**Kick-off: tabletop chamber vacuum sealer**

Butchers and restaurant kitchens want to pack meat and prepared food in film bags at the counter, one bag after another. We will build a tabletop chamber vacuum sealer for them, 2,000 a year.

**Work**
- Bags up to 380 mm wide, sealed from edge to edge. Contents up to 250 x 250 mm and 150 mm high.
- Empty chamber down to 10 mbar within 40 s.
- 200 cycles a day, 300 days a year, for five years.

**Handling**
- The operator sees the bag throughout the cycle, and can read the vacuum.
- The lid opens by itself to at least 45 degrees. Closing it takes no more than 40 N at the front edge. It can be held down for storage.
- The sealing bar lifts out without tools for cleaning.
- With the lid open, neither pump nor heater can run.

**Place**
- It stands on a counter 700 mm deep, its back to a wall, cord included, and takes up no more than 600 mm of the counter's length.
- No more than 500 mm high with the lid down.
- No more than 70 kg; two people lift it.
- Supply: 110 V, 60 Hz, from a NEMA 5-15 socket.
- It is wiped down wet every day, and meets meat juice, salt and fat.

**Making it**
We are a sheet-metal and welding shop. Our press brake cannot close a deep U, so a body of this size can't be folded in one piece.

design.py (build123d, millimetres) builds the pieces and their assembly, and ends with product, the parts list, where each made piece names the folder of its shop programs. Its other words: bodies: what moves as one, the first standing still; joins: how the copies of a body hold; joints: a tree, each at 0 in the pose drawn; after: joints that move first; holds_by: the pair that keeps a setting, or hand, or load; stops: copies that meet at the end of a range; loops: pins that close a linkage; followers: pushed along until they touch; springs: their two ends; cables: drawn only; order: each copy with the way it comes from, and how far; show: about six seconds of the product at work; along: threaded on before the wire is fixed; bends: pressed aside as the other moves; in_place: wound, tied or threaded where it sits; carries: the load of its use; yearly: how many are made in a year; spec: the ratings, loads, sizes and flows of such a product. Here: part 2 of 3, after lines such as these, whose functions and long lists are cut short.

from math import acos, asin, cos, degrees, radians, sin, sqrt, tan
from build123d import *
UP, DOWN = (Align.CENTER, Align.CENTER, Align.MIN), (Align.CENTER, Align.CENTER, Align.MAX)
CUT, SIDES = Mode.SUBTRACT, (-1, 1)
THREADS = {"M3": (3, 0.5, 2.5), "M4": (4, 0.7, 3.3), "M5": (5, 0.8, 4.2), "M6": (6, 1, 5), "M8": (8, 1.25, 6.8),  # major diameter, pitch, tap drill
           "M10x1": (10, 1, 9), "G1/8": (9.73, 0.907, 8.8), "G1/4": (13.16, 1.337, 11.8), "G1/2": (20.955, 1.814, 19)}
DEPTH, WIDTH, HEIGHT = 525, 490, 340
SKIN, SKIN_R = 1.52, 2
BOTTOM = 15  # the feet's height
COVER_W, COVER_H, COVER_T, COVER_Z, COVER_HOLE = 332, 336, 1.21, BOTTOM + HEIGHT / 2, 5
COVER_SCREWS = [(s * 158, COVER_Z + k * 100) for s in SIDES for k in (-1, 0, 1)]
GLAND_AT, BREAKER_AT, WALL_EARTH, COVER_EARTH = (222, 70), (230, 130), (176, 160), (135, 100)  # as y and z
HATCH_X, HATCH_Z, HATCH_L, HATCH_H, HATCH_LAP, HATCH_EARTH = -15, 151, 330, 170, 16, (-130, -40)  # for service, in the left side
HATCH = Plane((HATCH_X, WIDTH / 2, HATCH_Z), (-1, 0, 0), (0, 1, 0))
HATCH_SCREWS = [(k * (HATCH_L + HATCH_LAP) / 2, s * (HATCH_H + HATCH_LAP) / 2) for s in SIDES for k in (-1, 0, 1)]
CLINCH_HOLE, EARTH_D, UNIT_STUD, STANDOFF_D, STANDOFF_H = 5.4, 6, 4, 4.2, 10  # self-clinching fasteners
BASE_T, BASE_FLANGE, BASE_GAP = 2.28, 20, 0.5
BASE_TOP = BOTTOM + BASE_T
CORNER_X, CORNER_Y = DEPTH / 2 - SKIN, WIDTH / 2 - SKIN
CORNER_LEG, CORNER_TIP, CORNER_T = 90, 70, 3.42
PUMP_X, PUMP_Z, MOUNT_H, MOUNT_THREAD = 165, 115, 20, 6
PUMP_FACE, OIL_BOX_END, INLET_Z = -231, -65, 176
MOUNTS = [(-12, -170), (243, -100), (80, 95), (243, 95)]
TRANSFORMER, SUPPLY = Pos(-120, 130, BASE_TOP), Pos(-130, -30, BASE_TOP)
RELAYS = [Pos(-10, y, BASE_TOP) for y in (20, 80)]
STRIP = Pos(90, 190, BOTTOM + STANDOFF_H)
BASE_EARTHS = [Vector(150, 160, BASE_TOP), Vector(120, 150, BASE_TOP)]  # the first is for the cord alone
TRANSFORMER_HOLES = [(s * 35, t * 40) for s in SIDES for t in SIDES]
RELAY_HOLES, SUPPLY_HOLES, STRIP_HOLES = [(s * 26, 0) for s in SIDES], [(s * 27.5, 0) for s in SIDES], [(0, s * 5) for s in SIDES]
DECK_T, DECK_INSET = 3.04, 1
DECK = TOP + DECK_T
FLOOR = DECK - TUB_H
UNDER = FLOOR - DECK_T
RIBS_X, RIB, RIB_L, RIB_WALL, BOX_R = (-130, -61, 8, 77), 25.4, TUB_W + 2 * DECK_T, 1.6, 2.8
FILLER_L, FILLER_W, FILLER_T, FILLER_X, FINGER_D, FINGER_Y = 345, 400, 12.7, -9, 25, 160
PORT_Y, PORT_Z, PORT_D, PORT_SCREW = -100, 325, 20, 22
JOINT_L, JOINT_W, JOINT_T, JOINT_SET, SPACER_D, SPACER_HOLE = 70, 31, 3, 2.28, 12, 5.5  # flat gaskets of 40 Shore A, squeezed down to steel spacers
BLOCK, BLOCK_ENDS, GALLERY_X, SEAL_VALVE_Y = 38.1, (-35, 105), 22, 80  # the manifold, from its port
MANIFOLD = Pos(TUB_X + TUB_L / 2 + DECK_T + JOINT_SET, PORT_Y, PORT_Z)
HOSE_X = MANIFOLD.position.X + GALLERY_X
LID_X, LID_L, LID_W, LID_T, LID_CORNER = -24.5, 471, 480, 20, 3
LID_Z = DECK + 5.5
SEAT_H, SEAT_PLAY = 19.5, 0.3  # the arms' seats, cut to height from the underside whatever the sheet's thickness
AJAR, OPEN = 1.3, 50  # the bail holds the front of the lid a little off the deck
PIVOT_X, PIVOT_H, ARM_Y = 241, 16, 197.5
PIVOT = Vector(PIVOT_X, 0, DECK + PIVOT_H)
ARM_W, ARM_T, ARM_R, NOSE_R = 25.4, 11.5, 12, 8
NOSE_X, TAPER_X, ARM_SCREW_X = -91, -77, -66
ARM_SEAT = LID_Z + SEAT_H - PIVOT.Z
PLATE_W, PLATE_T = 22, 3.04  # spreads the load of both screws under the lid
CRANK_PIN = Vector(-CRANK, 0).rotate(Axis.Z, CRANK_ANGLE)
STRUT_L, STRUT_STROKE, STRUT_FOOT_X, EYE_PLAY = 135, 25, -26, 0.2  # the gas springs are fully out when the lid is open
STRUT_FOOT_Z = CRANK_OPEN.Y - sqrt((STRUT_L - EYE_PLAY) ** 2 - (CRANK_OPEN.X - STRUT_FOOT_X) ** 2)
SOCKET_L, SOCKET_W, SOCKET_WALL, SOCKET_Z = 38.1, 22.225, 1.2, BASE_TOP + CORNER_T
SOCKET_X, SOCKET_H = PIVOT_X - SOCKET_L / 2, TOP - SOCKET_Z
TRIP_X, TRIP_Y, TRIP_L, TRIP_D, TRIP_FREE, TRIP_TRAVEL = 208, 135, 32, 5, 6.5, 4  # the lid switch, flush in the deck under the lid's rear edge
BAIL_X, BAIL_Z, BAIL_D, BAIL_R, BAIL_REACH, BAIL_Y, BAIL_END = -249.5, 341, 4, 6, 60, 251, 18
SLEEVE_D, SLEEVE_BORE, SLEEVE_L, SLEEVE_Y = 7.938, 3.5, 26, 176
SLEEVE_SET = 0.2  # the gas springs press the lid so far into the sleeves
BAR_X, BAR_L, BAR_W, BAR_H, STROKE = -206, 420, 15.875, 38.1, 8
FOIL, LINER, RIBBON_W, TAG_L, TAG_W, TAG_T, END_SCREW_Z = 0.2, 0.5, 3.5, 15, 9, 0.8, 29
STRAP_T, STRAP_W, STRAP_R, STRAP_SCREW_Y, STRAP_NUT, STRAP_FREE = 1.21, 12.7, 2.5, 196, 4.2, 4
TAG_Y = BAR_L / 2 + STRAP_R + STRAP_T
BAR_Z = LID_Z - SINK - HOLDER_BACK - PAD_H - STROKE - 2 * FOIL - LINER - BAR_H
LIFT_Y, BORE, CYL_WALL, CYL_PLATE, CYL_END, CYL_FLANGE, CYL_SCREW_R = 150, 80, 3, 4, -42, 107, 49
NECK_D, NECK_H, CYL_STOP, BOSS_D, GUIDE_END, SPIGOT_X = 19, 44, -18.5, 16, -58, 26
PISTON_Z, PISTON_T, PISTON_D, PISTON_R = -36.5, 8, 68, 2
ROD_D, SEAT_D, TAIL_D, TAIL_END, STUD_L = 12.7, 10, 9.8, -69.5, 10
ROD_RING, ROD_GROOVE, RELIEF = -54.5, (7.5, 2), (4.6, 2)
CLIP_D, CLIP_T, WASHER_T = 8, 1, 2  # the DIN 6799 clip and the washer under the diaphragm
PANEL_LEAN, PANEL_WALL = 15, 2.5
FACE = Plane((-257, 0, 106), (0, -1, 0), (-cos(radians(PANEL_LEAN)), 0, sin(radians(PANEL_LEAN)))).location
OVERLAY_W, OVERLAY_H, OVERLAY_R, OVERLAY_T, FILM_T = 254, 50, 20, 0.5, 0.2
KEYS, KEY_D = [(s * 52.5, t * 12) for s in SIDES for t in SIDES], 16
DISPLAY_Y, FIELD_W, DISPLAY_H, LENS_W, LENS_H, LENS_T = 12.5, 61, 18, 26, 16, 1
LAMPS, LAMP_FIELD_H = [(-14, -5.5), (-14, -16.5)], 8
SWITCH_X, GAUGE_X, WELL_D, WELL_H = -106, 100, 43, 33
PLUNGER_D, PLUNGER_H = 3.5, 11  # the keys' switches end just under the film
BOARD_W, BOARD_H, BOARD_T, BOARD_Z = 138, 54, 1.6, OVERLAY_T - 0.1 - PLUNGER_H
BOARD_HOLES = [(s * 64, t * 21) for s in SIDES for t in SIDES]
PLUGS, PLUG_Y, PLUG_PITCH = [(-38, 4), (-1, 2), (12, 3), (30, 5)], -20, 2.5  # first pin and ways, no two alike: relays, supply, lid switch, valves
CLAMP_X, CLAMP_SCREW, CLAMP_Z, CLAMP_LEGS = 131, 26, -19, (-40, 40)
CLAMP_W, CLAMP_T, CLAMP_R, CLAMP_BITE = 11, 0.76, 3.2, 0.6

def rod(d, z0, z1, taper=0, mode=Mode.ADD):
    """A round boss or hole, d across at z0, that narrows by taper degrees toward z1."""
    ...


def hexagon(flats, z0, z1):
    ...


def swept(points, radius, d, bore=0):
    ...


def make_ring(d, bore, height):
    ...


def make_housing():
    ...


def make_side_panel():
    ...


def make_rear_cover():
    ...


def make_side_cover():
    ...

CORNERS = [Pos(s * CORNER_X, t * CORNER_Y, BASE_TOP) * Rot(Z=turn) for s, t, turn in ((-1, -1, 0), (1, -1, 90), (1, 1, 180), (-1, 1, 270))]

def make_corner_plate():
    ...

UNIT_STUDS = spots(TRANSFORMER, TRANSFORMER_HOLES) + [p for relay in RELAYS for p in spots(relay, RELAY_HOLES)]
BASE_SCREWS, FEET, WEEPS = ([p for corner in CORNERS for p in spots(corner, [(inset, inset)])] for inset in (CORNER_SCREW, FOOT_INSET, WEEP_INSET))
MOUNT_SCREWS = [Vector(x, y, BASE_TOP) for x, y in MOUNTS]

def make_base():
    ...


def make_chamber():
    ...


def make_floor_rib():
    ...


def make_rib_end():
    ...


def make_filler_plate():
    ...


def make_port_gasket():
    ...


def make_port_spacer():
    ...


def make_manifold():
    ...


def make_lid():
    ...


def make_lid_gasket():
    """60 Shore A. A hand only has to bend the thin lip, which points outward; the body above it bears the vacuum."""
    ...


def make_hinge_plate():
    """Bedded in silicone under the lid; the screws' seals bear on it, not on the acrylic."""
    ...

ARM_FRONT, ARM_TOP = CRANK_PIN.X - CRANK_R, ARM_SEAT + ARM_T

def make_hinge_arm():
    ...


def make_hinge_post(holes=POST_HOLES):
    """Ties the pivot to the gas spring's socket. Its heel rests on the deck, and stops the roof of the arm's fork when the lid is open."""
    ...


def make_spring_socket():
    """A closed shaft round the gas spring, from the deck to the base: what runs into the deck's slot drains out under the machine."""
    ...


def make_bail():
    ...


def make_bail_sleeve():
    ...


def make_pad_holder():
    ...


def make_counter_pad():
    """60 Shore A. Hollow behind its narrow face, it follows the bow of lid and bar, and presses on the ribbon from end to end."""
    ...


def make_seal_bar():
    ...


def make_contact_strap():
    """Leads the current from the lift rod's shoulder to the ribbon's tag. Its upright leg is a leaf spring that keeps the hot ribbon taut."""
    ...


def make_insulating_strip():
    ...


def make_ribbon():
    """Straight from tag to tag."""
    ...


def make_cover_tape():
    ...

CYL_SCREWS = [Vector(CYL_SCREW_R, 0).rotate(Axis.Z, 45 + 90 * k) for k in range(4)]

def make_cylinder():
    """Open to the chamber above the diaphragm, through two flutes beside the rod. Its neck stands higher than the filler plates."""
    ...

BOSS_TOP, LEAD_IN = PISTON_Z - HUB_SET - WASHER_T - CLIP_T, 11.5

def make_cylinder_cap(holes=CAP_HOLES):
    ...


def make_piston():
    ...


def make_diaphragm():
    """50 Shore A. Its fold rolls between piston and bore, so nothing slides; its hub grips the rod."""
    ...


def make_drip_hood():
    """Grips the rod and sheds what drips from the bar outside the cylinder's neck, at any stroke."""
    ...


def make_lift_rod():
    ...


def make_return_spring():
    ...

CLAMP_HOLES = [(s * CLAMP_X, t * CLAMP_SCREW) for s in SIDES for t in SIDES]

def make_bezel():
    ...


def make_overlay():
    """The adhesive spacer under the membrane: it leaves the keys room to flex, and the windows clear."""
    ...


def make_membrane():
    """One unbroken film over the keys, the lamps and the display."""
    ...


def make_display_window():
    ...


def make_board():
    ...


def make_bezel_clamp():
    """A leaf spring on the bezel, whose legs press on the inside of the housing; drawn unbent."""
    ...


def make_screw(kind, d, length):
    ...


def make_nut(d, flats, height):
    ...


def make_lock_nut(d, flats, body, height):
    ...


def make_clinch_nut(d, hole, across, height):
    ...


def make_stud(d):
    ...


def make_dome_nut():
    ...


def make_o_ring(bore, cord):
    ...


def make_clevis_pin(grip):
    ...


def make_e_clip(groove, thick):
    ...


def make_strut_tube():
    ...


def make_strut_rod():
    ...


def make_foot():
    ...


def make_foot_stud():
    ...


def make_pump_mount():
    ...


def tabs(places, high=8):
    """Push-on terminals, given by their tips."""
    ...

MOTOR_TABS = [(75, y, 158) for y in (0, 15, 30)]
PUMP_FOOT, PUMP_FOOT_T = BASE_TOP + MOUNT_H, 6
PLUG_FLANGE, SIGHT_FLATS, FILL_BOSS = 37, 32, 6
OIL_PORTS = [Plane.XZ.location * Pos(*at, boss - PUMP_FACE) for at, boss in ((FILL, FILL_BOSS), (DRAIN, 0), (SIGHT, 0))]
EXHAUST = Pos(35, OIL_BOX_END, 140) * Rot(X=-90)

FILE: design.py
def make_pump():
    """Oil box, vane stage and motor; only the oil box's end is seen."""
    along = lambda y: Plane((PUMP_X, y, PUMP_Z), (1, 0, 0), (0, 1, 0))
    with BuildPart() as pump:
        with BuildSketch(Plane.XZ.offset(-PUMP_FACE)):
            with Locations((61, 106)):
                RectangleRounded(112, 128, 16)
        extrude(amount=PUMP_FACE - OIL_BOX_END)
        with Locations(along(-150).location):
            rod(120, 0, 85)
            rod(124, 85, 225)
            rod(140, 225, 270)  # fan cowl
        with BuildSketch(along(-55)):
            with PolarLocations(64, 20, 9):
                Rectangle(10, 3)
        extrude(amount=130)
        with Locations((85, 15, 120)):
            Box(44, 70, 60)  # terminal box
        tabs(MOTOR_TABS)
        with Locations((HOSE_X, PORT_Y)):
            rod(34, PUMP_Z, INLET_Z)
            rod(THREADS["G1/2"][0], INLET_Z, INLET_Z - 16, mode=CUT)
        with BuildSketch(Plane.XY.offset(PUMP_FOOT)):
            for (x, y), inner in zip(MOUNTS, (40, 100, PUMP_X, PUMP_X)):
                with Locations(((x + inner) / 2, y)):
                    SlotCenterToCenter(abs(x - inner), 24)
            with Locations(*MOUNTS):
                Circle(3.3, mode=CUT)
        extrude(amount=PUMP_FOOT_T)
        with Locations(*[(PUMP_X, y, PUMP_FOOT) for _, y in MOUNTS[1:3]]):
            Box(50, 24, 25, align=UP)
        with Locations(OIL_PORTS[0]):
            rod(PLUG_FLANGE + 5, 0, -FILL_BOSS)
        with Locations(*OIL_PORTS, EXHAUST):
            rod(THREADS["G1/2"][0], 0, -14, mode=CUT)
    return pump.part


def make_exhaust_filter():
    with BuildPart() as body:
        hexagon(27, 0, 7)
        rod(50, 7, 36)
        fillet(body.edges().group_by(Axis.Z)[-1], 4)
        rod(THREADS["G1/2"][0], 0, -11)
        rod(14.6, -11, 36, mode=CUT)
    return body.part


def make_oil_plug():
    with BuildPart() as plug:
        rod(PLUG_FLANGE, 0, 5)
        fillet(plug.edges().group_by(Axis.Z)[-1], 1.5)
        hexagon(27, 5, 12)
        rod(18, 12, 11, mode=CUT)
        rod(THREADS["G1/2"][0], 0, -11)
    return plug.part


def make_sight_glass():
    with BuildPart() as body:
        hexagon(SIGHT_FLATS, 0, 10.5)
        rod(SIGHT_FLATS + 36, 0, 10.5, 60, Mode.INTERSECT)
        rod(28, 10.5, 12, 30)  # the rim that holds the glass
        rod(THREADS["G1/2"][0], 0, -11)
        rod(21, 12, 7, mode=CUT)
    return body.part


def make_sight_window():
    with BuildPart() as window:
        rod(21, 7, 10.5)
    return window.part


BARB_SEAT, TAIL_H = 10, 13.2


def make_hose_barb():
    with BuildPart() as barb:
        hexagon(26, 0, 8)
        rod(THREADS["G1/2"][0], 0, -13)
        rod(19.6, 8, 15)
        for k in range(5):
            rod(21.1, 15 + 5.4 * k, 20.4 + 5.4 * k, 8)
        rod(14.6, -13, 43, mode=CUT)
    return barb.part


def make_hose_elbow():
    with BuildPart() as elbow:
        Box(22, 22, 24.2, align=UP)
        chamfer(elbow.edges().filter_by(Axis.Z), 2.2)
        rod(THREADS["G1/2"][0], 0, -15)
        with Locations(Pos(Z=TAIL_H) * Rot(Y=90)):
            rod(19, 11, 16.6)
            for k in range(4):
                rod(20.5, 16.6 + 5.6 * k, 22.2 + 5.6 * k, 8)
            rod(14.6, 0, 40, mode=CUT)
        rod(14.8, -15, TAIL_H + 7.5, mode=CUT)
    return elbow.part


def make_hose_clip():
    with BuildPart() as clip:
        rod(27, -4.5, 4.5)
        with Locations((16.5, 0, 0)):
            Box(8, 20, 9)
        rod(25.6, -5, 5, mode=CUT)
    return clip.part


FITTING_H, TUBE_SEAT = 14, 4


def make_push_in(outlets, female=False):
    """An elbow or a tee for 6 mm tube, on a G1/8 thread."""
    with BuildPart() as fitting:
        hexagon(13, 0, 7)
        rod(12.8, 7, FITTING_H + 6.5)
        ways = [Pos(Z=FITTING_H) * Rot(Y=90 * s) for s in outlets]
        with Locations(*ways):
            rod(12, 0, 21)
            rod(6, TUBE_SEAT, 21, mode=CUT)
            rod(4, 0, TUBE_SEAT, mode=CUT)
        rod(THREADS["G1/8"][0], 0, 8 if female else -6, mode=CUT if female else Mode.ADD)
        rod(4.2, -6, FITTING_H + 2.5, mode=CUT)
    return fitting.part


VALVE_L = 34
VALVE_TABS = [(34, s * 6, VALVE_L / 2 + 22) for s in SIDES]


def make_valve(thread, outlet):
    with BuildPart() as valve:
        Box(22, 22, VALVE_L, align=UP)
        rod(THREADS[thread][0], 0, -8)
        rod(THREADS[thread][0] - 4, -8, 6, mode=CUT)
        with Locations(Pos(11, 0, VALVE_L / 2) * Rot(Y=90)):
            rod(28, 0, 32)  # coil
        tabs(VALVE_TABS, 11)
        if outlet:
            rod(THREADS[outlet][0], VALVE_L, VALVE_L - 8, mode=CUT)
        else:
            rod(15, VALVE_L, VALVE_L + 16, 8)  # silencer
    return valve.part


GAUGE_H, DIAL_Z, DIAL_R = 34, 29, 17


def make_gauge():
    with BuildPart() as gauge:
        rod(39, 8, GAUGE_H)
        fillet(gauge.edges().filter_by(GeomType.CIRCLE), 0.9)
        rod(2 * DIAL_R, GAUGE_H, DIAL_Z, mode=CUT)
        Box(14, 14, 8, align=UP)
        rod(THREADS["G1/8"][0], 0, -8)
        rod(2, -8, 2, mode=CUT)
        with BuildSketch(Plane.XY.offset(DIAL_Z)):
            with PolarLocations(DIAL_R - 2.5, 21, -45, 270, endpoint=True):
                Rectangle(3, 0.6)
        extrude(amount=-0.3, mode=CUT)
    return gauge.part


def make_gauge_window():
    with BuildPart() as window:
        rod(2 * DIAL_R, GAUGE_H - 1.5, GAUGE_H - 0.5)
    return window.part


def make_gauge_pointer():
    with BuildPart() as pointer:
        with BuildSketch(Plane.XY.offset(DIAL_Z + 0.2)):
            Circle(2)
            Polygon((-5, -1), (14, -0.3), (14, 0.3), (-5, 1), align=None, rotation=-45)
        extrude(amount=0.6)
    return pointer.part


SWITCH_TABS, SWITCH_TRAVEL = [(s * 6, 0, -44) for s in SIDES], 3


def make_main_switch():
    with BuildPart() as switch:
        rod(29, 0, 10, 2)
        fillet(switch.edges().group_by(Axis.Z)[-1], 1)
        rod(24.4, 10, 10 - SWITCH_TRAVEL - 3, mode=CUT)
        rod(22, 0, -14)
        rod(20, -14, -36)
        tabs([(x, y, z + 8) for x, y, z in SWITCH_TABS])
    return switch.part


def make_main_switch_button():
    with BuildPart() as button:
        rod(24, 7, 14)
        fillet(button.edges().group_by(Axis.Z)[-1], 1.2)
    return button.part


def make_tact_switch():
    with BuildPart() as switch:
        Box(6, 6, 3.5, align=UP)
        with GridLocations(1, 4.5, 1, 2):
            Box(9, 0.7, 0.3, align=UP)
        rod(PLUNGER_D + 0.2, 3.5, 2.45, mode=CUT)
    return switch.part


def make_tact_plunger():
    with BuildPart() as plunger:
        rod(PLUNGER_D, 2.7, PLUNGER_H)
    return plunger.part


def make_lamp():
    with BuildPart() as lamp:
        rod(3, 0, 5.2)
        fillet(lamp.edges().group_by(Axis.Z)[-1], 1.4)
        rod(3.8, 0, 1)
        with GridLocations(2.5, 1, 2, 1):
            Box(0.5, 0.5, 4, align=DOWN)
    return lamp.part


TRIP_TABS = [(0, s * 2.5, -TRIP_L) for s in SIDES]


def make_lid_switch():
    with BuildPart() as switch:
        rod(THREADS["M10x1"][0], 0, -TRIP_L)
        rod(TRIP_D + 0.2, 0, -TRIP_TRAVEL - 4, mode=CUT)
    return switch.part


def make_lid_switch_plunger():
    """About its tip."""
    with BuildPart() as plunger:
        rod(TRIP_D, 0, -TRIP_FREE - 4)
        fillet(plunger.edges().group_by(Axis.Z)[-1], TRIP_D / 2 - 0.1)
    return plunger.part


TRANSFORMER_TABS = [(x, s * 12, 74) for x in (36, -36) for s in SIDES]  # primary, secondary
RELAY_TABS = [(x, s * 9, 35) for x in (10, -10) for s in SIDES]  # contact, coil
SUPPLY_TABS = [(33, 7.62 * k, 22) for k in range(2, -3, -1)]  # live, neutral, earth, minus, plus
BREAKER_TABS = [(s * 8, 0, -40) for s in SIDES]


def make_transformer():
    with BuildPart() as transformer:
        Box(50, 96, 82, align=UP)
        Box(84, 96, 2, align=UP)
        with Locations((0, 0, 41)):
            Box(90, 62, 50)
        fillet(transformer.edges().filter_by(Axis.Z).filter_by(lambda e: abs(e.center().X) > 44), 12)
        tabs(TRANSFORMER_TABS)
        with Locations(*TRANSFORMER_HOLES):
            rod(4.5, 0, 2, mode=CUT)
    return transformer.part


def make_relay():
    with BuildPart() as relay:
        Box(36, 32, 27, align=UP)
        Box(64, 14, 2, align=UP)
        tabs(RELAY_TABS)
        with Locations(*RELAY_HOLES):
            rod(4.5, 0, 2, mode=CUT)
    return relay.part


def make_supply():
    with BuildPart() as supply:
        Box(78, 51, 28, align=UP)
        with Locations((32, 0, 18)):
            Box(14, 51, 10, align=UP, mode=CUT)
        tabs(SUPPLY_TABS, 4)
        with Locations(*SUPPLY_HOLES):
            rod(3, 0, 2.5, mode=CUT)
    return supply.part


def make_terminal_strip():
    with BuildPart() as strip:
        Box(5.6, 27, 2.5, align=UP)
        with GridLocations(1, 10, 1, 3):
            Box(19, 9, 7.4, align=UP)
            with GridLocations(9.6, 1, 2, 1):
                rod(6.9, 0, 15.5)
        with Locations(*STRIP_HOLES):
            rod(3.2, 0, 2.5, mode=CUT)
            rod(6, 2.5, 16, mode=CUT)
    return strip.part


def make_breaker():
    with BuildPart() as breaker:
        Box(29, 15, 32, align=DOWN)
        rod(12, 0, 9)
        rod(7, 9, 14)  # reset button
        tabs([(x, y, z + 8) for x, y, z in BREAKER_TABS])
    return breaker.part


def make_cable_tag():
    with BuildPart() as tag:
        rod(12, 0, 1)
        with Locations((7, 0, 0)):
            Box(14, 4.8, 1, align=UP)
        with Locations(Pos(12, 0, 2.8) * Rot(Y=90)):
            rod(5.6, 0, 7)
        rod(6.4, 0, 1, mode=CUT)
    return tag.part


CORD_D, LOOP_H = 9.6, 10


def make_cable_clip():
    with BuildPart() as clip:
        Box(19, 19, 2.5, align=UP)
        add(Pos(-3, 0, LOOP_H) * Rot(Y=90) * make_ring(15.5, 12, 6))
    return clip.part


def make_ear_clip():
    with BuildPart() as clip:
        rod(6.9, 0, 6)
        with Locations((4.2, 0)):
            Box(2.4, 3, 6, align=UP)
        rod(5.9, 0, 6, mode=CUT)
    return clip.part


def make_gland():
    with BuildPart() as gland:
        rod(24, 0, 27)
        fillet(gland.edges().group_by(Axis.Z)[-1], 6)
        hexagon(25, 0, 6.5)
        hexagon(25, 11, 19)
        rod(20, 0, -9)
        rod(CORD_D, -9, 27, mode=CUT)
    return gland.part


def make_mains_plug():
    with BuildPart() as plug:  # NEMA 5-15P
        Box(26, 27, 26, align=UP)
        fillet(plug.edges().filter_by(Axis.Z), 6)
        rod(16, 26, 46, 6)
        with Locations((-6.35, 5.2), (6.35, 5.2)):
            Box(1.52, 6.35, 17.5, align=DOWN)
        with Locations((0, -6.7)):
            rod(4.75, 0, -20.6)
    return plug.part


# Places

def facing(at, z_dir, x_dir=None):
    return Plane(at, x_dir=x_dir, z_dir=z_dir).location


FLIP = Rot(X=180)
LID_POSE = Pos(PIVOT) * Rot(Y=AJAR)
LID = LID_POSE * Pos(-PIVOT) * Pos(Z=LID_Z)
ARMS = [LID_POSE * Pos(Y=s * ARM_Y) for s in SIDES]
POSTS = [Pos(PIVOT) * Pos(Y=s * ARM_Y) for s in SIDES]
PLATES = [arm * Pos(Z=ARM_SEAT - SEAT_H - PLATE_T) for arm in ARMS]
SOCKETS = [Pos(SOCKET_X, s * ARM_Y, SOCKET_Z) for s in SIDES]
SPRING_TOPS = [(arm * Pos(CRANK_PIN.X, 0, CRANK_PIN.Y)).position for arm in ARMS]
SPRING_FEET = [post.position + (STRUT_FOOT_X, 0, STRUT_FOOT_Z) for post in POSTS]
SPRING_WAY, FITTED = (SPRING_TOPS[0] - SPRING_FEET[0]).normalized(), (SPRING_TOPS[0] - SPRING_FEET[0]).length
ARM_PINS = [facing(at + (0, s * ARM_W / 2, 0), (0, -s, 0), (0, 0, -1)) for s, post, top in zip(SIDES, POSTS, SPRING_TOPS) for at in (post.position, top)]
SOCKET_PINS = [facing(at - (0, s * SOCKET_W / 2, 0), (0, s, 0), (0, 0, -1)) for s, at in zip(SIDES, SPRING_FEET)]
TRIP = Pos(TRIP_X, TRIP_Y, DECK)
TRIP_TIP = -(LID.inverse() * TRIP).position.Z  # under the parked lid; the switch is screwed in to close halfway from there to shut
BAIL_RISE = (LID.inverse() * Pos(BAIL_X, 0, BAIL_Z)).position.Z
BAIL_LEAN = AJAR + degrees(acos((LID_T + SLEEVE_D / 2 - SLEEVE_SET - BAIL_RISE) / BAIL_REACH))
BAIL_SWING = BAIL_LEAN + 180 - degrees(asin((BAIL_X + DEPTH / 2 + SLEEVE_D / 2) / BAIL_REACH))

BAIL = Pos(BAIL_X, 0, BAIL_Z) * Rot(Y=BAIL_LEAN)
LIFTS = [Pos(BAR_X, s * LIFT_Y, UNDER) for s in SIDES]
BAR = Pos(BAR_X, 0, BAR_Z)
ROD_TAGS = [lift * Pos(Z=TAIL_END) * Rot(Z=-90 * s) * FLIP for s, lift in zip(SIDES, LIFTS)]
BOARD = FACE * Pos(Z=BOARD_Z)
GAUGE, SWITCH = FACE * Pos(GAUGE_X, 0, -WELL_H), FACE * Pos(SWITCH_X, 0, OVERLAY_T + FILM_T)
GAUGE_ELBOW = GAUGE * Pos(Z=-PANEL_WALL) * Rot(Z=90) * FLIP
INLET = Pos(HOSE_X, PORT_Y, INLET_Z) * Rot(Z=90)

BARBS = [INLET * facing((3, 0, TAIL_H), (1, 0, 0), (0, 0, 1)), MANIFOLD * facing((GALLERY_X, BLOCK_ENDS[1], 0), (0, 1, 0), (0, 0, 1))]
HOSE_Y, HOSE_R = 118, 65  # the suction hose makes a loop, so that the pump can shake and either end be pulled off
VENT_VALVE = MANIFOLD * Pos(GALLERY_X, 0, -BLOCK / 2) * FLIP
SEAL_VALVE = MANIFOLD * Pos(GALLERY_X, SEAL_VALVE_Y, -BLOCK / 2) * FLIP
TEE = SEAL_VALVE * Pos(Z=VALVE_L) * Rot(Z=90)
ELBOW = MANIFOLD * facing((GALLERY_X, BLOCK_ENDS[0], 0), (0, -1, 0), (0, 0, -1))
GLAND, BREAKER = facing((DEPTH / 2, *GLAND_AT), (1, 0, 0), (0, 0, 1)), facing((CORNER_X, *BREAKER_AT), (1, 0, 0), (0, 0, 1))
MAINS_PLUG = facing((370, 110, 13.5), (0, 1, 0), (-1, 0, 0))
EARTHS = [*[Pos(p) * Rot(Z=90) for p in BASE_EARTHS], *[facing((x, *at), (-1, 0, 0), (0, 0, -1)) for x, at in ((CORNER_X, WALL_EARTH), (DEPTH / 2, COVER_EARTH))],
          HATCH.location * Pos(*HATCH_EARTH) * Rot(Z=-90) * FLIP]
COVER_SEATS = [*[facing((DEPTH / 2 + COVER_T, *at), (1, 0, 0)) for at in COVER_SCREWS], *[HATCH.location * Pos(*at, COVER_T) for at in HATCH_SCREWS]]
BASE_SEATS = [Pos(p.X, p.Y, BOTTOM) * FLIP for p in BASE_SCREWS + MOUNT_SCREWS]
PUMP_SEATS = [Pos(x, y, PUMP_FOOT + PUMP_FOOT_T) for x, y in MOUNTS]
RIBBON_SEATS = [BAR * facing((0, s * (TAG_Y + TAG_T), END_SCREW_Z), (0, s, 0)) for s in SIDES]
M6_LOCK, M4_LOCK, M3_LOCK = (11, 6.4, 0.7), (8, 4.3, 0.5), (6, 3.2, 0.4)  # DIN 6798 A
PORTS = [*[lift * Pos(Z=-JOINT_SET) for lift in LIFTS], MANIFOLD * Rot(Y=90) * Pos(Z=-JOINT_SET)]
RUN_Z, TUBE_Y, SIGNAL_Y = UNDER - RIB - LOOP_H, 60, -20  # tubes and wires cross in clips under the floor ribs
RIB_CLIPS = [Pos(x, y, UNDER - RIB) * FLIP for x in RIBS_X[1::2] for y in (-TUBE_Y, TUBE_Y, SIGNAL_Y, ELBOW.position.Y - FITTING_H)]
WALL_CLIPS = [facing((x, CORNER_Y, 46), (0, -1, 0), (1, 0, 0)) for x in (20, -150)]  # under the hatch


def point(place, *at):
    return (place * Pos(*at)).position


def make_lift_tube(side):
    start, end, y = point(TEE, 0, 0, FITTING_H), point(LIFTS[side > 0], SPIGOT_X, 0, GUIDE_END + 10), TUBE_Y * side
    low = end - (0, 0, 30)
    return swept([start + (0, side * TUBE_SEAT, 0), (start.X, y, start.Z), (start.X, y, RUN_Z), (-90, y, RUN_Z), low + (40, 0, 0), low, end], 15, 6, 4)


def make_suction_hose():
    a, b = (point(barb, 0, 0, BARB_SEAT) for barb in BARBS)
    return swept([a, (a.X, HOSE_Y, a.Z), (b.X, HOSE_Y, b.Z), b], HOSE_R, 26, 19)


def make_gauge_tube():
    start, rise = point(ELBOW, TUBE_SEAT, 0, FITTING_H), point(GAUGE_ELBOW, 50, 0, FITTING_H)
    return swept([start, (start.X, start.Y, RUN_Z), (-85, start.Y, RUN_Z), (-130, rise.Y, rise.Z), rise, point(GAUGE_ELBOW, TUBE_SEAT, 0, FITTING_H)], 20, 6, 4)


if __name__ == "__main__":
    assembly = Compound(children=[
        Location() * make_housing(),  # Housing-1
        Location() * make_side_panel(),  # Side panel-1
        *[corner * make_corner_plate() for corner in CORNERS],  # Corner plate
        *[Pos(p) * Pos(Z=CORNER_T) * make_nut(6, 10, 9) for p in BASE_SCREWS],  # Corner nut
        *[Pos(p) * Pos(Z=CORNER_T) * make_nut(8, 13, 12) for p in FEET],  # Foot nut
        *[socket * make_spring_socket() for socket in SOCKETS],  # Spring socket
        Pos(Z=DECK) * make_chamber(),  # Chamber-1
        *[Pos(x, RIB_L / 2, UNDER - RIB / 2) * Rot(X=90) * make_floor_rib() for x in RIBS_X],  # Floor rib
        *[facing((x, s * RIB_L / 2, UNDER - RIB), (0, s, 0), (-s, 0, 0)) * make_rib_end() for s in SIDES for x in RIBS_X],  # Rib end
        TRIP * make_lid_switch(),  # Lid switch-1
        TRIP * Pos(Z=TRIP_TIP) * make_lid_switch_plunger(),  # Lid switch plunger-1
        TRIP * Pos(Z=-DECK_T - 5) * make_nut(10, 16, 5),  # Switch lock nut-1
        *[Pos(FILLER_X, 0, FLOOR + k * FILLER_T) * make_filler_plate() for k in range(2)],  # Filler plate
        facing((DEPTH / 2, 0, COVER_Z), (1, 0, 0), (0, 1, 0)) * make_rear_cover(),  # Rear cover-1
        HATCH.location * make_side_cover(),  # Side cover-1
        *[seat * Pos(Z=-COVER_T - SKIN) * FLIP * make_clinch_nut(4, CLINCH_HOLE, 7.9, 2) for seat in COVER_SEATS],  # Clinch nut
        *[seat * make_ring(*M4_LOCK) for seat in COVER_SEATS],  # Rear washer
        *[seat * Pos(Z=M4_LOCK[2]) * make_screw("ISO7380", 4, 6) for seat in COVER_SEATS],  # Rear screw
        Location() * make_base(),  # Base-1
        *[seat * make_ring(*M6_LOCK) for seat in BASE_SEATS + PUMP_SEATS],  # Base washer
        *[seat * Pos(Z=M6_LOCK[2]) * make_screw("ISO7380", 6, 16) for seat in BASE_SEATS[:4]],  # Base screw
        *[seat * Pos(Z=M6_LOCK[2]) * make_screw("ISO7380", 6, 8) for seat in BASE_SEATS[4:]],  # Mount screw
        *[Pos(p.X, p.Y, BOTTOM) * make_foot() for p in FEET],  # Foot
        *[Pos(p.X, p.Y, BOTTOM) * make_foot_stud() for p in FEET],  # Foot stud
        LID * make_lid(),  # Lid-1
        LID * make_lid_gasket(),  # Lid gasket-1
        LID * Pos(BAR_X, 0) * make_pad_holder(),  # Pad holder-1
        LID * Pos(BAR_X, 0) * make_counter_pad(),  # Counter pad-1
        *[arm * make_hinge_arm() for arm in ARMS],  # Hinge arm
        *[arm * Pos(NOSE_X, 0, ARM_TOP) * make_screw("ISO7380", 6, 40) for arm in ARMS],  # Nose screw
        *[plate * make_hinge_plate() for plate in PLATES],  # Hinge plate
        *[plate * Pos(NOSE_X, 0) * FLIP * make_ring(11, 6.7, 1) for plate in PLATES],  # Nose seal
        *[plate * Pos(NOSE_X, 0, -1) * FLIP * make_dome_nut() for plate in PLATES],  # Dome nut
        *[plate * Pos(ARM_SCREW_X, 0) * FLIP * make_ring(10, 5.7, 1) for plate in PLATES],  # Arm screw seal
        *[plate * Pos(ARM_SCREW_X, 0, -1) * FLIP * make_screw("ISO7380", 5, 30) for plate in PLATES],  # Arm screw
        *[post * make_hinge_post() for post in POSTS],  # Hinge post
        *[pin * make_clevis_pin(ARM_W) for pin in ARM_PINS],  # Arm pin
        *[pin * make_clevis_pin(SOCKET_W) for pin in SOCKET_PINS],  # Socket pin
        *[pin * Pos(Z=grip + 0.32) * make_e_clip(6, 0.7) for pins, grip in ((ARM_PINS, ARM_W), (SOCKET_PINS, SOCKET_W)) for pin in pins],  # E-clip
        *[facing(at, (0, 1, 0), -SPRING_WAY) * make_strut_tube() for at in SPRING_TOPS],  # Gas spring tube
        *[facing(at + SPRING_WAY * STRUT_L, (0, 1, 0), -SPRING_WAY) * make_strut_rod() for at in SPRING_FEET],  # Gas spring rod
        BAIL * make_bail(),  # Bail-1
        *[BAIL * facing((0, s * SLEEVE_Y - SLEEVE_L / 2, BAIL_REACH), (0, 1, 0)) * make_bail_sleeve() for s in SIDES],  # Bail sleeve
        BAR * make_seal_bar(),  # Seal bar-1
        BAR * Pos(Z=BAR_H) * make_insulating_strip(),  # Insulating strip-1
        BAR * make_ribbon(),  # Heating ribbon-1
        BAR * make_cover_tape(),  # Cover tape-1
        *[BAR * Rot(Z=turn) * make_contact_strap() for turn in (180, 0)],  # Contact strap
        *[BAR * Pos(0, s * STRAP_SCREW_Y, -STRAP_T) * FLIP * make_screw("ISO7045", 4, 12) for s in SIDES],  # Strap screw
        *[seat * Pos(Z=-TAG_T - STRAP_T) * FLIP * make_clinch_nut(3, STRAP_NUT, 6.3, 1.5) for seat in RIBBON_SEATS],  # Strap nut
        *[seat * make_ring(*M3_LOCK) for seat in RIBBON_SEATS],  # Ribbon washer
        *[seat * Pos(Z=M3_LOCK[2]) * make_screw("ISO7380", 3, 4) for seat in RIBBON_SEATS],  # Ribbon screw
        *[lift * make_cylinder() for lift in LIFTS],  # Lift cylinder
        *[lift * make_cylinder_cap() for lift in LIFTS],  # Cylinder cap
        *[lift * Pos(p.X, p.Y, CYL_END - CYL_PLATE) * FLIP * make_screw("TAPPING", 3.5, 13) for lift in LIFTS for p in CYL_SCREWS],  # Cap screw
        *[lift * Pos(0, s * PORT_SCREW, DECK_T) * make_screw("TAPPING", 4.2, 16) for lift in LIFTS for s in SIDES],  # Cylinder screw
        *[lift * Pos(Z=PISTON_Z) * make_piston() for lift in LIFTS],  # Piston
        *[lift * make_diaphragm() for lift in LIFTS],  # Diaphragm
        *[lift * Pos(Z=BOSS_TOP + CLIP_T) * make_ring(20, 10.5, WASHER_T) for lift in LIFTS],  # Piston washer
        *[lift * make_lift_rod() for lift in LIFTS],  # Lift rod
        *[lift * Pos(Z=ROD_RING) * make_o_ring(7.2, 1.5) for lift in LIFTS],  # Rod ring
        *[lift * make_drip_hood() for lift in LIFTS],  # Drip hood
        *[lift * Pos(Z=BOSS_TOP) * make_e_clip(CLIP_D, CLIP_T) for lift in LIFTS],  # Piston clip
        *[lift * Pos(Z=PISTON_Z + PISTON_T) * make_return_spring() for lift in LIFTS],  # Return spring
        *[place * make_cable_tag() for place in ROD_TAGS],  # Cable tag
        *[place * make_cable_tag() for place in EARTHS],  # Earth lug
        *[place * Pos(Z=1) * make_ring(*M6_LOCK) for place in ROD_TAGS + EARTHS],  # Lock washer
        *[place * Pos(Z=1 + M6_LOCK[2]) * make_nut(6, 10, 5.2) for place in ROD_TAGS + EARTHS],  # Terminal nut
        *[place * Pos(Z=-t) * make_stud(EARTH_D) for place, t in zip(EARTHS, (BASE_T, BASE_T, SKIN, COVER_T, COVER_T))],  # Earth stud
        *[port * Pos(Z=(JOINT_SET - JOINT_T) / 2) * make_port_gasket() for port in PORTS],  # Port gasket
        *[port * Pos(Y=s * PORT_SCREW) * make_port_spacer() for port in PORTS for s in SIDES],  # Port spacer
        MANIFOLD * make_manifold(),  # Manifold-1
        *[MANIFOLD * facing((-JOINT_SET - DECK_T, s * PORT_SCREW, 0), (-1, 0, 0)) * make_screw("ISO7380", 5, 12) for s in SIDES],  # Manifold screw
        VENT_VALVE * make_valve("G1/4", None),  # Vent valve-1
        SEAL_VALVE * make_valve("G1/8", "G1/8"),  # Seal valve-1
        TEE * make_push_in(SIDES),  # Tee-1
        ELBOW * make_push_in([1]),  # Elbow-1
        GAUGE_ELBOW * make_push_in([1], female=True),  # Gauge elbow-1
        Location() * make_lift_tube(-1),  # Right lift tube-1
        Location() * make_lift_tube(1),  # Left lift tube-1
        Location() * make_gauge_tube(),  # Gauge tube-1
        *[lift * Pos(SPIGOT_X, 0, GUIDE_END + 2) * make_ear_clip() for lift in LIFTS],  # Tube clip
        *[place * make_cable_clip() for place in RIB_CLIPS + WALL_CLIPS],  # Cable clip
        BARBS[1] * make_hose_barb(),  # Hose barb-1
        INLET * make_hose_elbow(),  # Hose elbow-1
        Location() * make_suction_hose(),  # Suction hose-1
        *[place * Pos(Z=25) * make_hose_clip() for place in BARBS],  # Hose clip
        Location() * make_pump(),  # Vacuum pump-1
        EXHAUST * make_exhaust_filter(),  # Exhaust filter-1
        *[place * Rot(Z=20) * make_oil_plug() for place in OIL_PORTS[:2]],  # Oil plug
        OIL_PORTS[2] * Rot(Z=30) * make_sight_glass(),  # Sight glass-1
        OIL_PORTS[2] * make_sight_window(),  # Sight window-1
        *[Pos(x, y, BASE_TOP) * make_pump_mount() for x, y in MOUNTS],  # Pump mount
        *[seat * Pos(Z=M6_LOCK[2]) * make_screw("ISO4762", 6, 12) for seat in PUMP_SEATS],  # Pump screw
        TRANSFORMER * make_transformer(),  # Seal transformer-1
        *[place * make_relay() for place in RELAYS],  # Relay
        *[Pos(p) * Pos(Z=-BASE_T) * make_stud(UNIT_STUD) for p in UNIT_STUDS],  # Unit stud
        *[Pos(p) * Pos(Z=2) * make_lock_nut(4, 7, 3.2, 5) for p in UNIT_STUDS],  # Unit nut
        SUPPLY * make_supply(),  # Power supply-1
        *[SUPPLY * Pos(x, y, -BASE_T) * FLIP * make_screw("ISO7045", 3, 4) for x, y in SUPPLY_HOLES],  # Supply screw
        STRIP * make_terminal_strip(),  # Terminal strip-1
        *[STRIP * Pos(x, y, -STANDOFF_H) * make_ring(STANDOFF_D, 3, STANDOFF_H) for x, y in STRIP_HOLES],  # Standoff
        *[STRIP * Pos(x, y, 2.5) * make_screw("ISO7045", 3, 6) for x, y in STRIP_HOLES],  # Strip screw
        BREAKER * make_breaker(),  # Breaker-1
        BREAKER * Pos(Z=SKIN) * make_nut(12, 15, 3),  # Breaker nut-1
        GLAND * make_gland(),  # Cable gland-1
        GLAND * Pos(Z=-SKIN - 6) * make_nut(20, 26, 6),  # Gland nut-1
        MAINS_PLUG * make_mains_plug(),  # Mains plug-1
        FACE * make_bezel(),  # Bezel-1
        FACE * make_overlay(),  # Overlay-1
        FACE * Pos(Z=OVERLAY_T) * make_membrane(),  # Membrane-1
        FACE * Pos(0, DISPLAY_Y, -LENS_T) * make_display_window(),  # Display window-1
        *[FACE * Pos(s * CLAMP_X, 0) * make_bezel_clamp() for s in SIDES],  # Bezel clamp
        BOARD * Pos(Z=-BOARD_T) * make_board(),  # Control board-1

        *[FACE * Pos(x, y, z) * FLIP * make_screw("TAPPING", 2.9, 9.5) for holes, z in ((BOARD_HOLES, BOARD_Z - BOARD_T), (CLAMP_HOLES, CLAMP_Z - CLAMP_T)) for x, y in holes],  # Panel screw
        *[BOARD * Pos(*at) * make_tact_switch() for at in KEYS],  # Key switch

        *[BOARD * Pos(*at) * make_tact_plunger() for at in KEYS],  # Key switch plunger
        *[BOARD * Pos(*at, 4) * make_lamp() for at in LAMPS],  # Lamp
        GAUGE * make_gauge(),  # Vacuum gauge-1
        GAUGE * make_gauge_pointer(),  # Gauge pointer-1
        GAUGE * make_gauge_window(),  # Gauge window-1
        SWITCH * make_main_switch(),  # Main switch-1
        SWITCH * make_main_switch_button(),  # Main switch button-1
        FACE * Pos(SWITCH_X, 0, -PANEL_WALL - 4) * make_nut(22, 25, 4),  # Switch nut-1
    ])


# The product

def copies(name, *numbers):
    """copies("Foot", 4) gives Foot-1 to Foot-4; copies("Foot", 3, 4) the last two."""
    return [f"{name}-{k}" for k in range(numbers[0] if len(numbers) > 1 else 1, numbers[-1] + 1)]


def made(name, material, finish, **more):
    return {name: {"folder": name.lower().replace(" ", "_"), "material": material, "finish": finish, **more}}


def bought(name, material, finish, grams, *threads, **more):
    return {"bought": name, "material": material, "finish": finish, "grams": grams, **({"threads": list(threads)} if threads else {}), **more}


def thread(size, start, end, male=True, place=Location(), at=(0, 0)):
    d, pitch = THREADS.get(size, size)[:2]
    return {"male": male, "d": d, "pitch": pitch, "from": point(place, *at, start), "to": point(place, *at, end)}


def put(names, way, travel=30):
    return {"put": [names] if isinstance(names, str) else names, "from": way, "travel": travel}


def lead(names, *moves):
    """A way in round corners, from the place outward."""
    return {"put": [names] if isinstance(names, str) else names, "path": moves}


def axis(place, way=(0, 0, 1)):
    return point(place, *way) - place.position


def end(place, at, way=(0, 0, 1), body="frame"):
    """A terminal, and the way that a wire leaves it."""
    return body, point(place, *at), axis(place, way)


def wire(d, colour, a, b, *via):
    points = [a[1], *map(Vector, via), b[1]]
    middle = [["frame", p, (after - before).normalized()] for before, p, after in zip(points, points[1:], points[2:])]
    return {"d": d, "finish": colour + " rubber", "through": [list(a), *middle, [b[0], b[1], -b[2]]]}


STAINLESS, SPRINGY, BRUSHED = "stainless steel 304", "stainless spring steel 301", "stainless steel"
A2 = {"material": STAINLESS, "finish": BRUSHED}
GAS_SPRING = f"gas spring with eyes 8/18, stroke {STRUT_STROKE}, length {STRUT_L}, 550 N, oil-damped to 20 mm/s on the way out"
FOOT, SIGHT_GLASS, RING_TAG = "rubber foot with stud 30 x 15, M8 x 20, 40 kg", "oil sight glass G1/2", "crimp ring terminal M6, 4-6 mm2"
LID_SWITCH = "sealed plunger limit switch M10 x 1, IP67, closes after 0.6 mm, differential 0.1, travel 4, 2 A 30 V"
KEY_SWITCH = f"tactile switch 6 x 6 x {PLUNGER_H}, surface mount, 2.6 N"
MAIN_SWITCH, VACUUM_GAUGE = "latching push switch 22 mm, 16 A 250 V", "vacuum gauge 40 mm with black dial, -1 to 0 bar, G1/8 at the back"
TUBING = dict(name="polyurethane tube 6 x 4", material="TPU", finish="blue plastic", grams=12, flexible=True)
LIFT_TUBES = ["Right lift tube-1", "Left lift tube-1"]
X, Y, Z, OUT = Vector(1, 0, 0), Vector(0, 1, 0), Vector(0, 0, 1), axis(FACE)
LID_UP, WIDE, SHUT = axis(LID), OPEN - AJAR, -AJAR

pole = lambda k, side: end(STRIP, (9.5 * side, 10 * k, 3.9), (side, 0, 0))  # 1 live from the cord, 0 neutral, -1 switched live
tab = lambda place, tips, way=(0, 0, 1): [end(place, tip, way) for tip in tips]
transformer, supply, motor = tab(TRANSFORMER, TRANSFORMER_TABS), tab(SUPPLY, SUPPLY_TABS), tab(Location(), MOTOR_TABS)
pump_relay, seal_relay = (tab(relay, RELAY_TABS) for relay in RELAYS)
breaker, switch = tab(BREAKER, BREAKER_TABS, -Z), tab(SWITCH, SWITCH_TABS, -Z)
cord, (cord_earth, base_earth, wall_earth, cover_earth, hatch_earth) = end(GLAND, (0, 0, -9), -Z), [end(place, (19, 0, 2.8), X) for place in EARTHS]
pins = [tab(BOARD, [(x + k * PLUG_PITCH, PLUG_Y, -BOARD_T) for k in range(ways)], -Z) for x, ways in PLUGS]
plugs = [pins[0][:2], pins[0][2:], pins[1], pins[2][::2], pins[3][:2], pins[3][3:]]
along_wall = lambda up: [point(clip, 0, up, LOOP_H) for clip in WALL_CLIPS]
to_rear = lambda up: [(-170, SIGNAL_Y, 110 + up), *[(x, SIGNAL_Y, RUN_Z + up) for x in (-95, *RIBS_X[1::2], 120)]]
signals = [(seal_relay[2:], [(-150, 50, 75)]), (pump_relay[2:], [(-150, 25, 75)]), (supply[:2:-1], [(-150, -20, 75)]),
           (tab(TRIP, TRIP_TABS, -Z), [*to_rear(2), (165, 20, 215), (190, 135, 235)]), (tab(VENT_VALVE, VALVE_TABS), [*to_rear(0), (185, -35, 215), (240, -80, 225)]),
           (tab(SEAL_VALVE, VALVE_TABS), [*to_rear(-2), (185, -20, 212), (235, -20, 220)])]

product = {
    "name": "Tabletop chamber vacuum sealer",
    "yearly": 2000,
    "pieces": {
        **made("Housing", STAINLESS, BRUSHED), **made("Side panel", STAINLESS, BRUSHED), **made("Rear cover", STAINLESS, BRUSHED),
        **made("Base", STAINLESS, BRUSHED), **made("Corner plate", STAINLESS, BRUSHED), **made("Spring socket", STAINLESS, BRUSHED),
        **made("Chamber", STAINLESS, BRUSHED), **made("Floor rib", STAINLESS, BRUSHED), **made("Rib end", STAINLESS, BRUSHED),
        **made("Side cover", STAINLESS, BRUSHED), **made("Hinge plate", STAINLESS, BRUSHED), **made("Port spacer", STAINLESS, BRUSHED),
        **made("Filler plate", "HDPE", "white plastic"), **made("Port gasket", "silicone", "#e4e7ee rubber"), **made("Manifold", "aluminium 6061-T6", "aluminium"),
        **made("Lid", "acrylic", "clear"), **made("Lid gasket", "silicone", "#e4e7ee rubber"),
        **made("Hinge arm", "aluminium 6061-T6", "aluminium"), **made("Hinge post", STAINLESS, BRUSHED),
        **made("Bail", SPRINGY, BRUSHED, flexible=True), **made("Bail sleeve", "silicone", "#a9a19a rubber"),
        **made("Pad holder", "aluminium 6063-T6", "aluminium"), **made("Counter pad", "silicone", "#8d8f94 rubber"),
        **made("Seal bar", "phenolic laminate", "#5a4030 plastic"), **made("Contact strap", "phosphor bronze", "nickel"),
        **made("Lift cylinder", "PA6-GF30", "black plastic"), **made("Cylinder cap", "PA6-GF30", "black plastic"),
        **made("Diaphragm", "rubber NBR", "black rubber"), **made("Drip hood", "silicone", "#e4e7ee rubber"),
        **made("Piston", "aluminium 6061-T6", "aluminium"), **made("Lift rod", "brass C360", "nickel", threads=[thread("M6", TAIL_END, TAIL_END - STUD_L)]),
        **made("Return spring", STAINLESS, BRUSHED),
        **made("Bezel", "ABS V0", "#2c2c30 plastic"), **made("Overlay", "PET", "#f7622c plastic"),
        **made("Display window", "acrylic", "#8c1622 plastic"),
        **made("Membrane", "PET", "clear", flexible=True), **made("Bezel clamp", SPRINGY, BRUSHED, flexible=True), **made("Control board", "FR4", "green"),
        **{name: {"bought": size, **A2} for name, size in {
            "Switch lock nut": "ISO4035 M10x1", "Rear screw": "ISO7380 M4x6", "Base screw": "ISO7380 M6x16", "Mount screw": "ISO7380 M6x8",
            "Nose screw": "ISO7380 M6x40", "Dome nut": "DIN1587 M6", "Arm screw": "ISO7380 M5x30", "Strap screw": "ISO7045 M4x12", "Piston washer": "ISO7089 M10",
            "E-clip": "DIN6799 6", "Piston clip": "DIN6799 8", "Ribbon screw": "ISO7380 M3x4", "Cap screw": "TAPPING 3.5x13", "Cylinder screw": "TAPPING 4.2x16",
            "Terminal nut": "ISO4032 M6", "Manifold screw": "ISO7380 M5x12", "Pump screw": "ISO4762 M6x12", "Unit nut": "ISO10511 M4",
            "Supply screw": "ISO7045 M3x4", "Strip screw": "ISO7045 M3x6", "Panel screw": "TAPPING 2.9x9.5"}.items()},  # arm, nose, strap, manifold, supply and strip screws have a nylon locking patch
        **{name: {"bought": size, "material": "stainless steel 420", "finish": BRUSHED} for name, size in {  # harder than the sheet that they are pressed into
            "Clinch nut": "CLINCH M4", "Strap nut": "CLINCH M3", "Unit stud": "STUD M4x10", "Earth stud": "STUD M6x10", "Standoff": f"STANDOFF M3x{STANDOFF_H}"}.items()},
        "Corner nut": bought("hexagon nut DIN 6330 M6, 9 high, unplated", STAINLESS, BRUSHED, 4, thread("M6", 0, 9, False)),
        "Foot nut": bought("hexagon nut DIN 6330 M8, 12 high, unplated", STAINLESS, BRUSHED, 9, thread("M8", 0, 12, False)),
        "Lamp": {"bought": "LED 3", "finish": "red plastic"},
        "Nose seal": bought("bonded seal M6, 6.7 x 11 x 1, stainless with a nitrile lip", STAINLESS, BRUSHED, 0.35),
        "Arm screw seal": bought("bonded seal M5, 5.7 x 10 x 1, stainless with a nitrile lip", STAINLESS, BRUSHED, 0.3),
        "Rod ring": {"bought": "ORING 7.2x1.5", "material": "rubber NBR"},  # fitted with food-grade grease
        "Arm pin": bought("hardened clevis pin with clip groove 8 x 28", "stainless steel 420", BRUSHED, 13),
        "Socket pin": bought("hardened clevis pin with clip groove 8 x 25", "stainless steel 420", BRUSHED, 12),
        "Gas spring tube": bought(GAS_SPRING, "mild steel S235", "black paint", 70),
        "Gas spring rod": bought(GAS_SPRING, "steel C45", "chrome", 46),
        "Foot": bought(FOOT, "rubber", "black rubber", 9),
        "Foot stud": bought(FOOT, "zinc steel", "zinc steel", 16, thread("M8", 0, 20)),
        "Heating ribbon": bought("nickel-chromium sealing ribbon 3.5 x 0.2 with welded angle tags, 18 V 460 W impulse", "nickel-chromium", "nickel", 4, flexible=True),
        "Insulating strip": bought("silicone-glass insulating strip 16 x 0.5, with high-temperature silicone adhesive", "glass cloth", "white plastic", 6, flexible=True),
        "Cover tape": bought("non-stick glass cloth tape, 55 wide, with high-temperature silicone adhesive", "glass cloth", "#8a6a42 plastic", 8, flexible=True),
        "Cable tag": bought(RING_TAG, "copper, tinned", "tin", 2), "Earth lug": bought(RING_TAG, "copper, tinned", "tin", 2),  # a single core is folded double in the barrel
        **{name: bought(f"serrated lock washer DIN 6798 A, {size}", STAINLESS, BRUSHED, grams) for name, size, grams in (
            ("Lock washer", "M6", 0.4), ("Base washer", "M6", 0.4), ("Rear washer", "M4", 0.15), ("Ribbon washer", "M3", 0.07))},
        "Cable clip": bought("self-adhesive cable clip 19 x 19, loop 12", "PA6", "white plastic", 1.5),
        "Tube clip": bought("single-ear tube clip 5.8-7", STAINLESS, BRUSHED, 0.7),
        "Exhaust filter": bought("oil mist exhaust filter G1/2, 16 m3/h", "PA6", "black plastic", 70, thread("G1/2", 0, -11)),
        "Vacuum pump": bought("oil-sealed rotary vane vacuum pump 16 m3/h with check valve, motor 110 V 60 Hz 550 W with capacitor and thermal cut-out",
                              "aluminium", "aluminium", 18000, thread("G1/2", INLET_Z, INLET_Z - 16, False, at=(HOSE_X, PORT_Y)), *[thread("G1/2", 0, -14, False, port) for port in (*OIL_PORTS, EXHAUST)]),
        "Oil plug": bought("oil plug G1/2 with seal", "PA6", "black plastic", 14, thread("G1/2", 0, -11)),
        "Sight glass": bought(SIGHT_GLASS, "aluminium", "chrome", 30, thread("G1/2", 0, -11)),
        "Sight window": bought(SIGHT_GLASS, "glass", "#8f8a22 plastic", 3),
        "Pump mount": bought("anti-vibration mount 20 x 20 M6, two tapped holes", "rubber CR bonded to steel", "black rubber", 17,
                             thread("M6", 0, MOUNT_THREAD, False), thread("M6", MOUNT_H, MOUNT_H - MOUNT_THREAD, False)),
        "Vent valve": bought("solenoid valve 2/2 G1/4 for vacuum, direct acting, 6 mm orifice, open at rest, with silencer, 24 V DC 6 W", "brass", "brass", 260, thread("G1/4", 0, -8)),
        "Seal valve": bought("solenoid valve 3/2 G1/8 for vacuum, direct acting, through at rest, outlet to the air when powered, 24 V DC 6 W", "brass", "brass", 230, thread("G1/8", 0, -8), thread("G1/8", VALVE_L, VALVE_L - 8, False)),
        "Tee": bought("push-in tee G1/8, 6 mm tube", "brass", "nickel", 17, thread("G1/8", 0, -6)),
        "Elbow": bought("push-in elbow G1/8, 6 mm tube", "brass", "nickel", 13, thread("G1/8", 0, -6)),
        "Gauge elbow": bought("push-in elbow G1/8 female, 6 mm tube", "brass", "nickel", 14, thread("G1/8", 0, 8, False)),
        "Right lift tube": bought(**TUBING), "Left lift tube": bought(**TUBING), "Gauge tube": bought(**TUBING),
        "Hose barb": bought("brass hose tail G1/2 for hose of 19 bore", "brass", "brass", 80, thread("G1/2", 0, -13)),  # every pipe thread is made up with sealant
        "Hose elbow": bought("elbow hose barb fitting R1/2, hose 19 mm, brass", "brass", "brass", 114, thread("G1/2", 0, -15)),
        "Suction hose": bought("wire-reinforced vacuum hose, 19 bore", "rubber NBR", "black rubber", 135),
        "Hose clip": bought("worm-drive hose clip 20-32", STAINLESS, BRUSHED, 15),
        "Seal transformer": bought("safety isolating transformer 110 V to 18 V, 500 VA intermittent, with thermal fuse", "steel and copper", "dark grey paint", 3600),
        "Relay": bought("power relay 30 A 250 V, coil 24 V DC 1.7 W, flange mount", "PBT", "black plastic", 85),
        "Power supply": bought("enclosed power supply 24 V 25 W, 1.1 A, 78 x 51 x 28", "aluminium", "aluminium", 170, *[thread("M3", 0, 2.5, False, at=at) for at in SUPPLY_HOLES]),
        "Terminal strip": bought("three-way screw terminal block, 10 mm pitch, 450 V 32 A", "PA6", "white plastic", 12),
        "Breaker": bought("resettable thermal circuit breaker (fuse) 15 A 250 V", "PBT", "black plastic", 18, thread((12, 1), 0, 9)),
        "Breaker nut": bought("panel nut M12 x 1", "brass", "nickel", 2, thread((12, 1), 0, 3, False)),
        "Cable gland": bought("cable gland M20 x 1.5, cable 7 to 13 mm, nylon, IP68", "PA6", "black plastic", 13, thread((20, 1.5), 0, -9)),
        "Gland nut": bought("locknut M20 x 1.5", "PA6", "black plastic", 2, thread((20, 1.5), 0, 6, False)),
        "Mains plug": bought("moulded earthed plug, NEMA 5-15P, 125 V 15 A, on 2 m of three-core cord", "PVC", "black plastic", 27),
        "Main switch": bought(MAIN_SWITCH, "PA6", "#242426 plastic", 30, thread((22, 1), 0, -14)),
        "Main switch button": bought(MAIN_SWITCH, "PC", "#2c2c30 plastic", 3),
        "Switch nut": bought("panel nut M22 x 1", "PA6", "black plastic", 2, thread((22, 1), 0, 4, False)),
        "Lid switch": bought(LID_SWITCH, STAINLESS, BRUSHED, 16, thread("M10x1", 0, -TRIP_L)), "Lid switch plunger": bought(LID_SWITCH, "acetal (POM)", "black plastic", 0.3),
        "Key switch": bought(KEY_SWITCH, "PA6", "black plastic", 0.25), "Key switch plunger": bought(KEY_SWITCH, "acetal (POM)", "black plastic", 0.1),
        "Vacuum gauge": bought(VACUUM_GAUGE, "brass", "#303034 paint", 70, thread("G1/8", 0, -8)), "Gauge pointer": bought(VACUUM_GAUGE, "aluminium", "white paint", 0.15),
        "Gauge window": bought(VACUUM_GAUGE, "acrylic", "clear", 1),
    },
    "bodies": {
        "frame": ["Housing-1"],
        "pivots": ["Arm pin-1", "Arm pin-3", "E-clip-1", "E-clip-3"],
        "lid": ["Lid-1", "Lid gasket-1", "Pad holder-1", "Counter pad-1", "Arm pin-2", "Arm pin-4", "E-clip-2", "E-clip-4",
                *[c for name in ("Hinge arm", "Nose screw", "Nose seal", "Hinge plate", "Dome nut", "Arm screw", "Arm screw seal") for c in copies(name, 2)]],
        "bail": ["Bail-1", *copies("Bail sleeve", 2)],
        "bar": ["Seal bar-1", "Insulating strip-1", "Heating ribbon-1", "Cover tape-1", *copies("Rod ring", 2),  # the bar rests on its rods and can be taken off for cleaning; one body
                *[c for name in ("Contact strap", "Strap screw", "Strap nut", "Ribbon washer", "Ribbon screw", "Lift rod", "Drip hood",
                                 "Piston", "Piston washer", "Piston clip", "Cable tag", "Lock washer", "Terminal nut") for c in copies(name, 2)]],
        **{f"{part} {k}": [f"Gas spring {part}-{k}"] for part in ("rod", "tube") for k in (1, 2)},
        **{f"key {k}": [f"Key switch plunger-{k}"] for k in range(1, 5)},
        "switch plunger": ["Lid switch plunger-1"], "pointer": ["Gauge pointer-1"], "button": ["Main switch button-1"],
    },
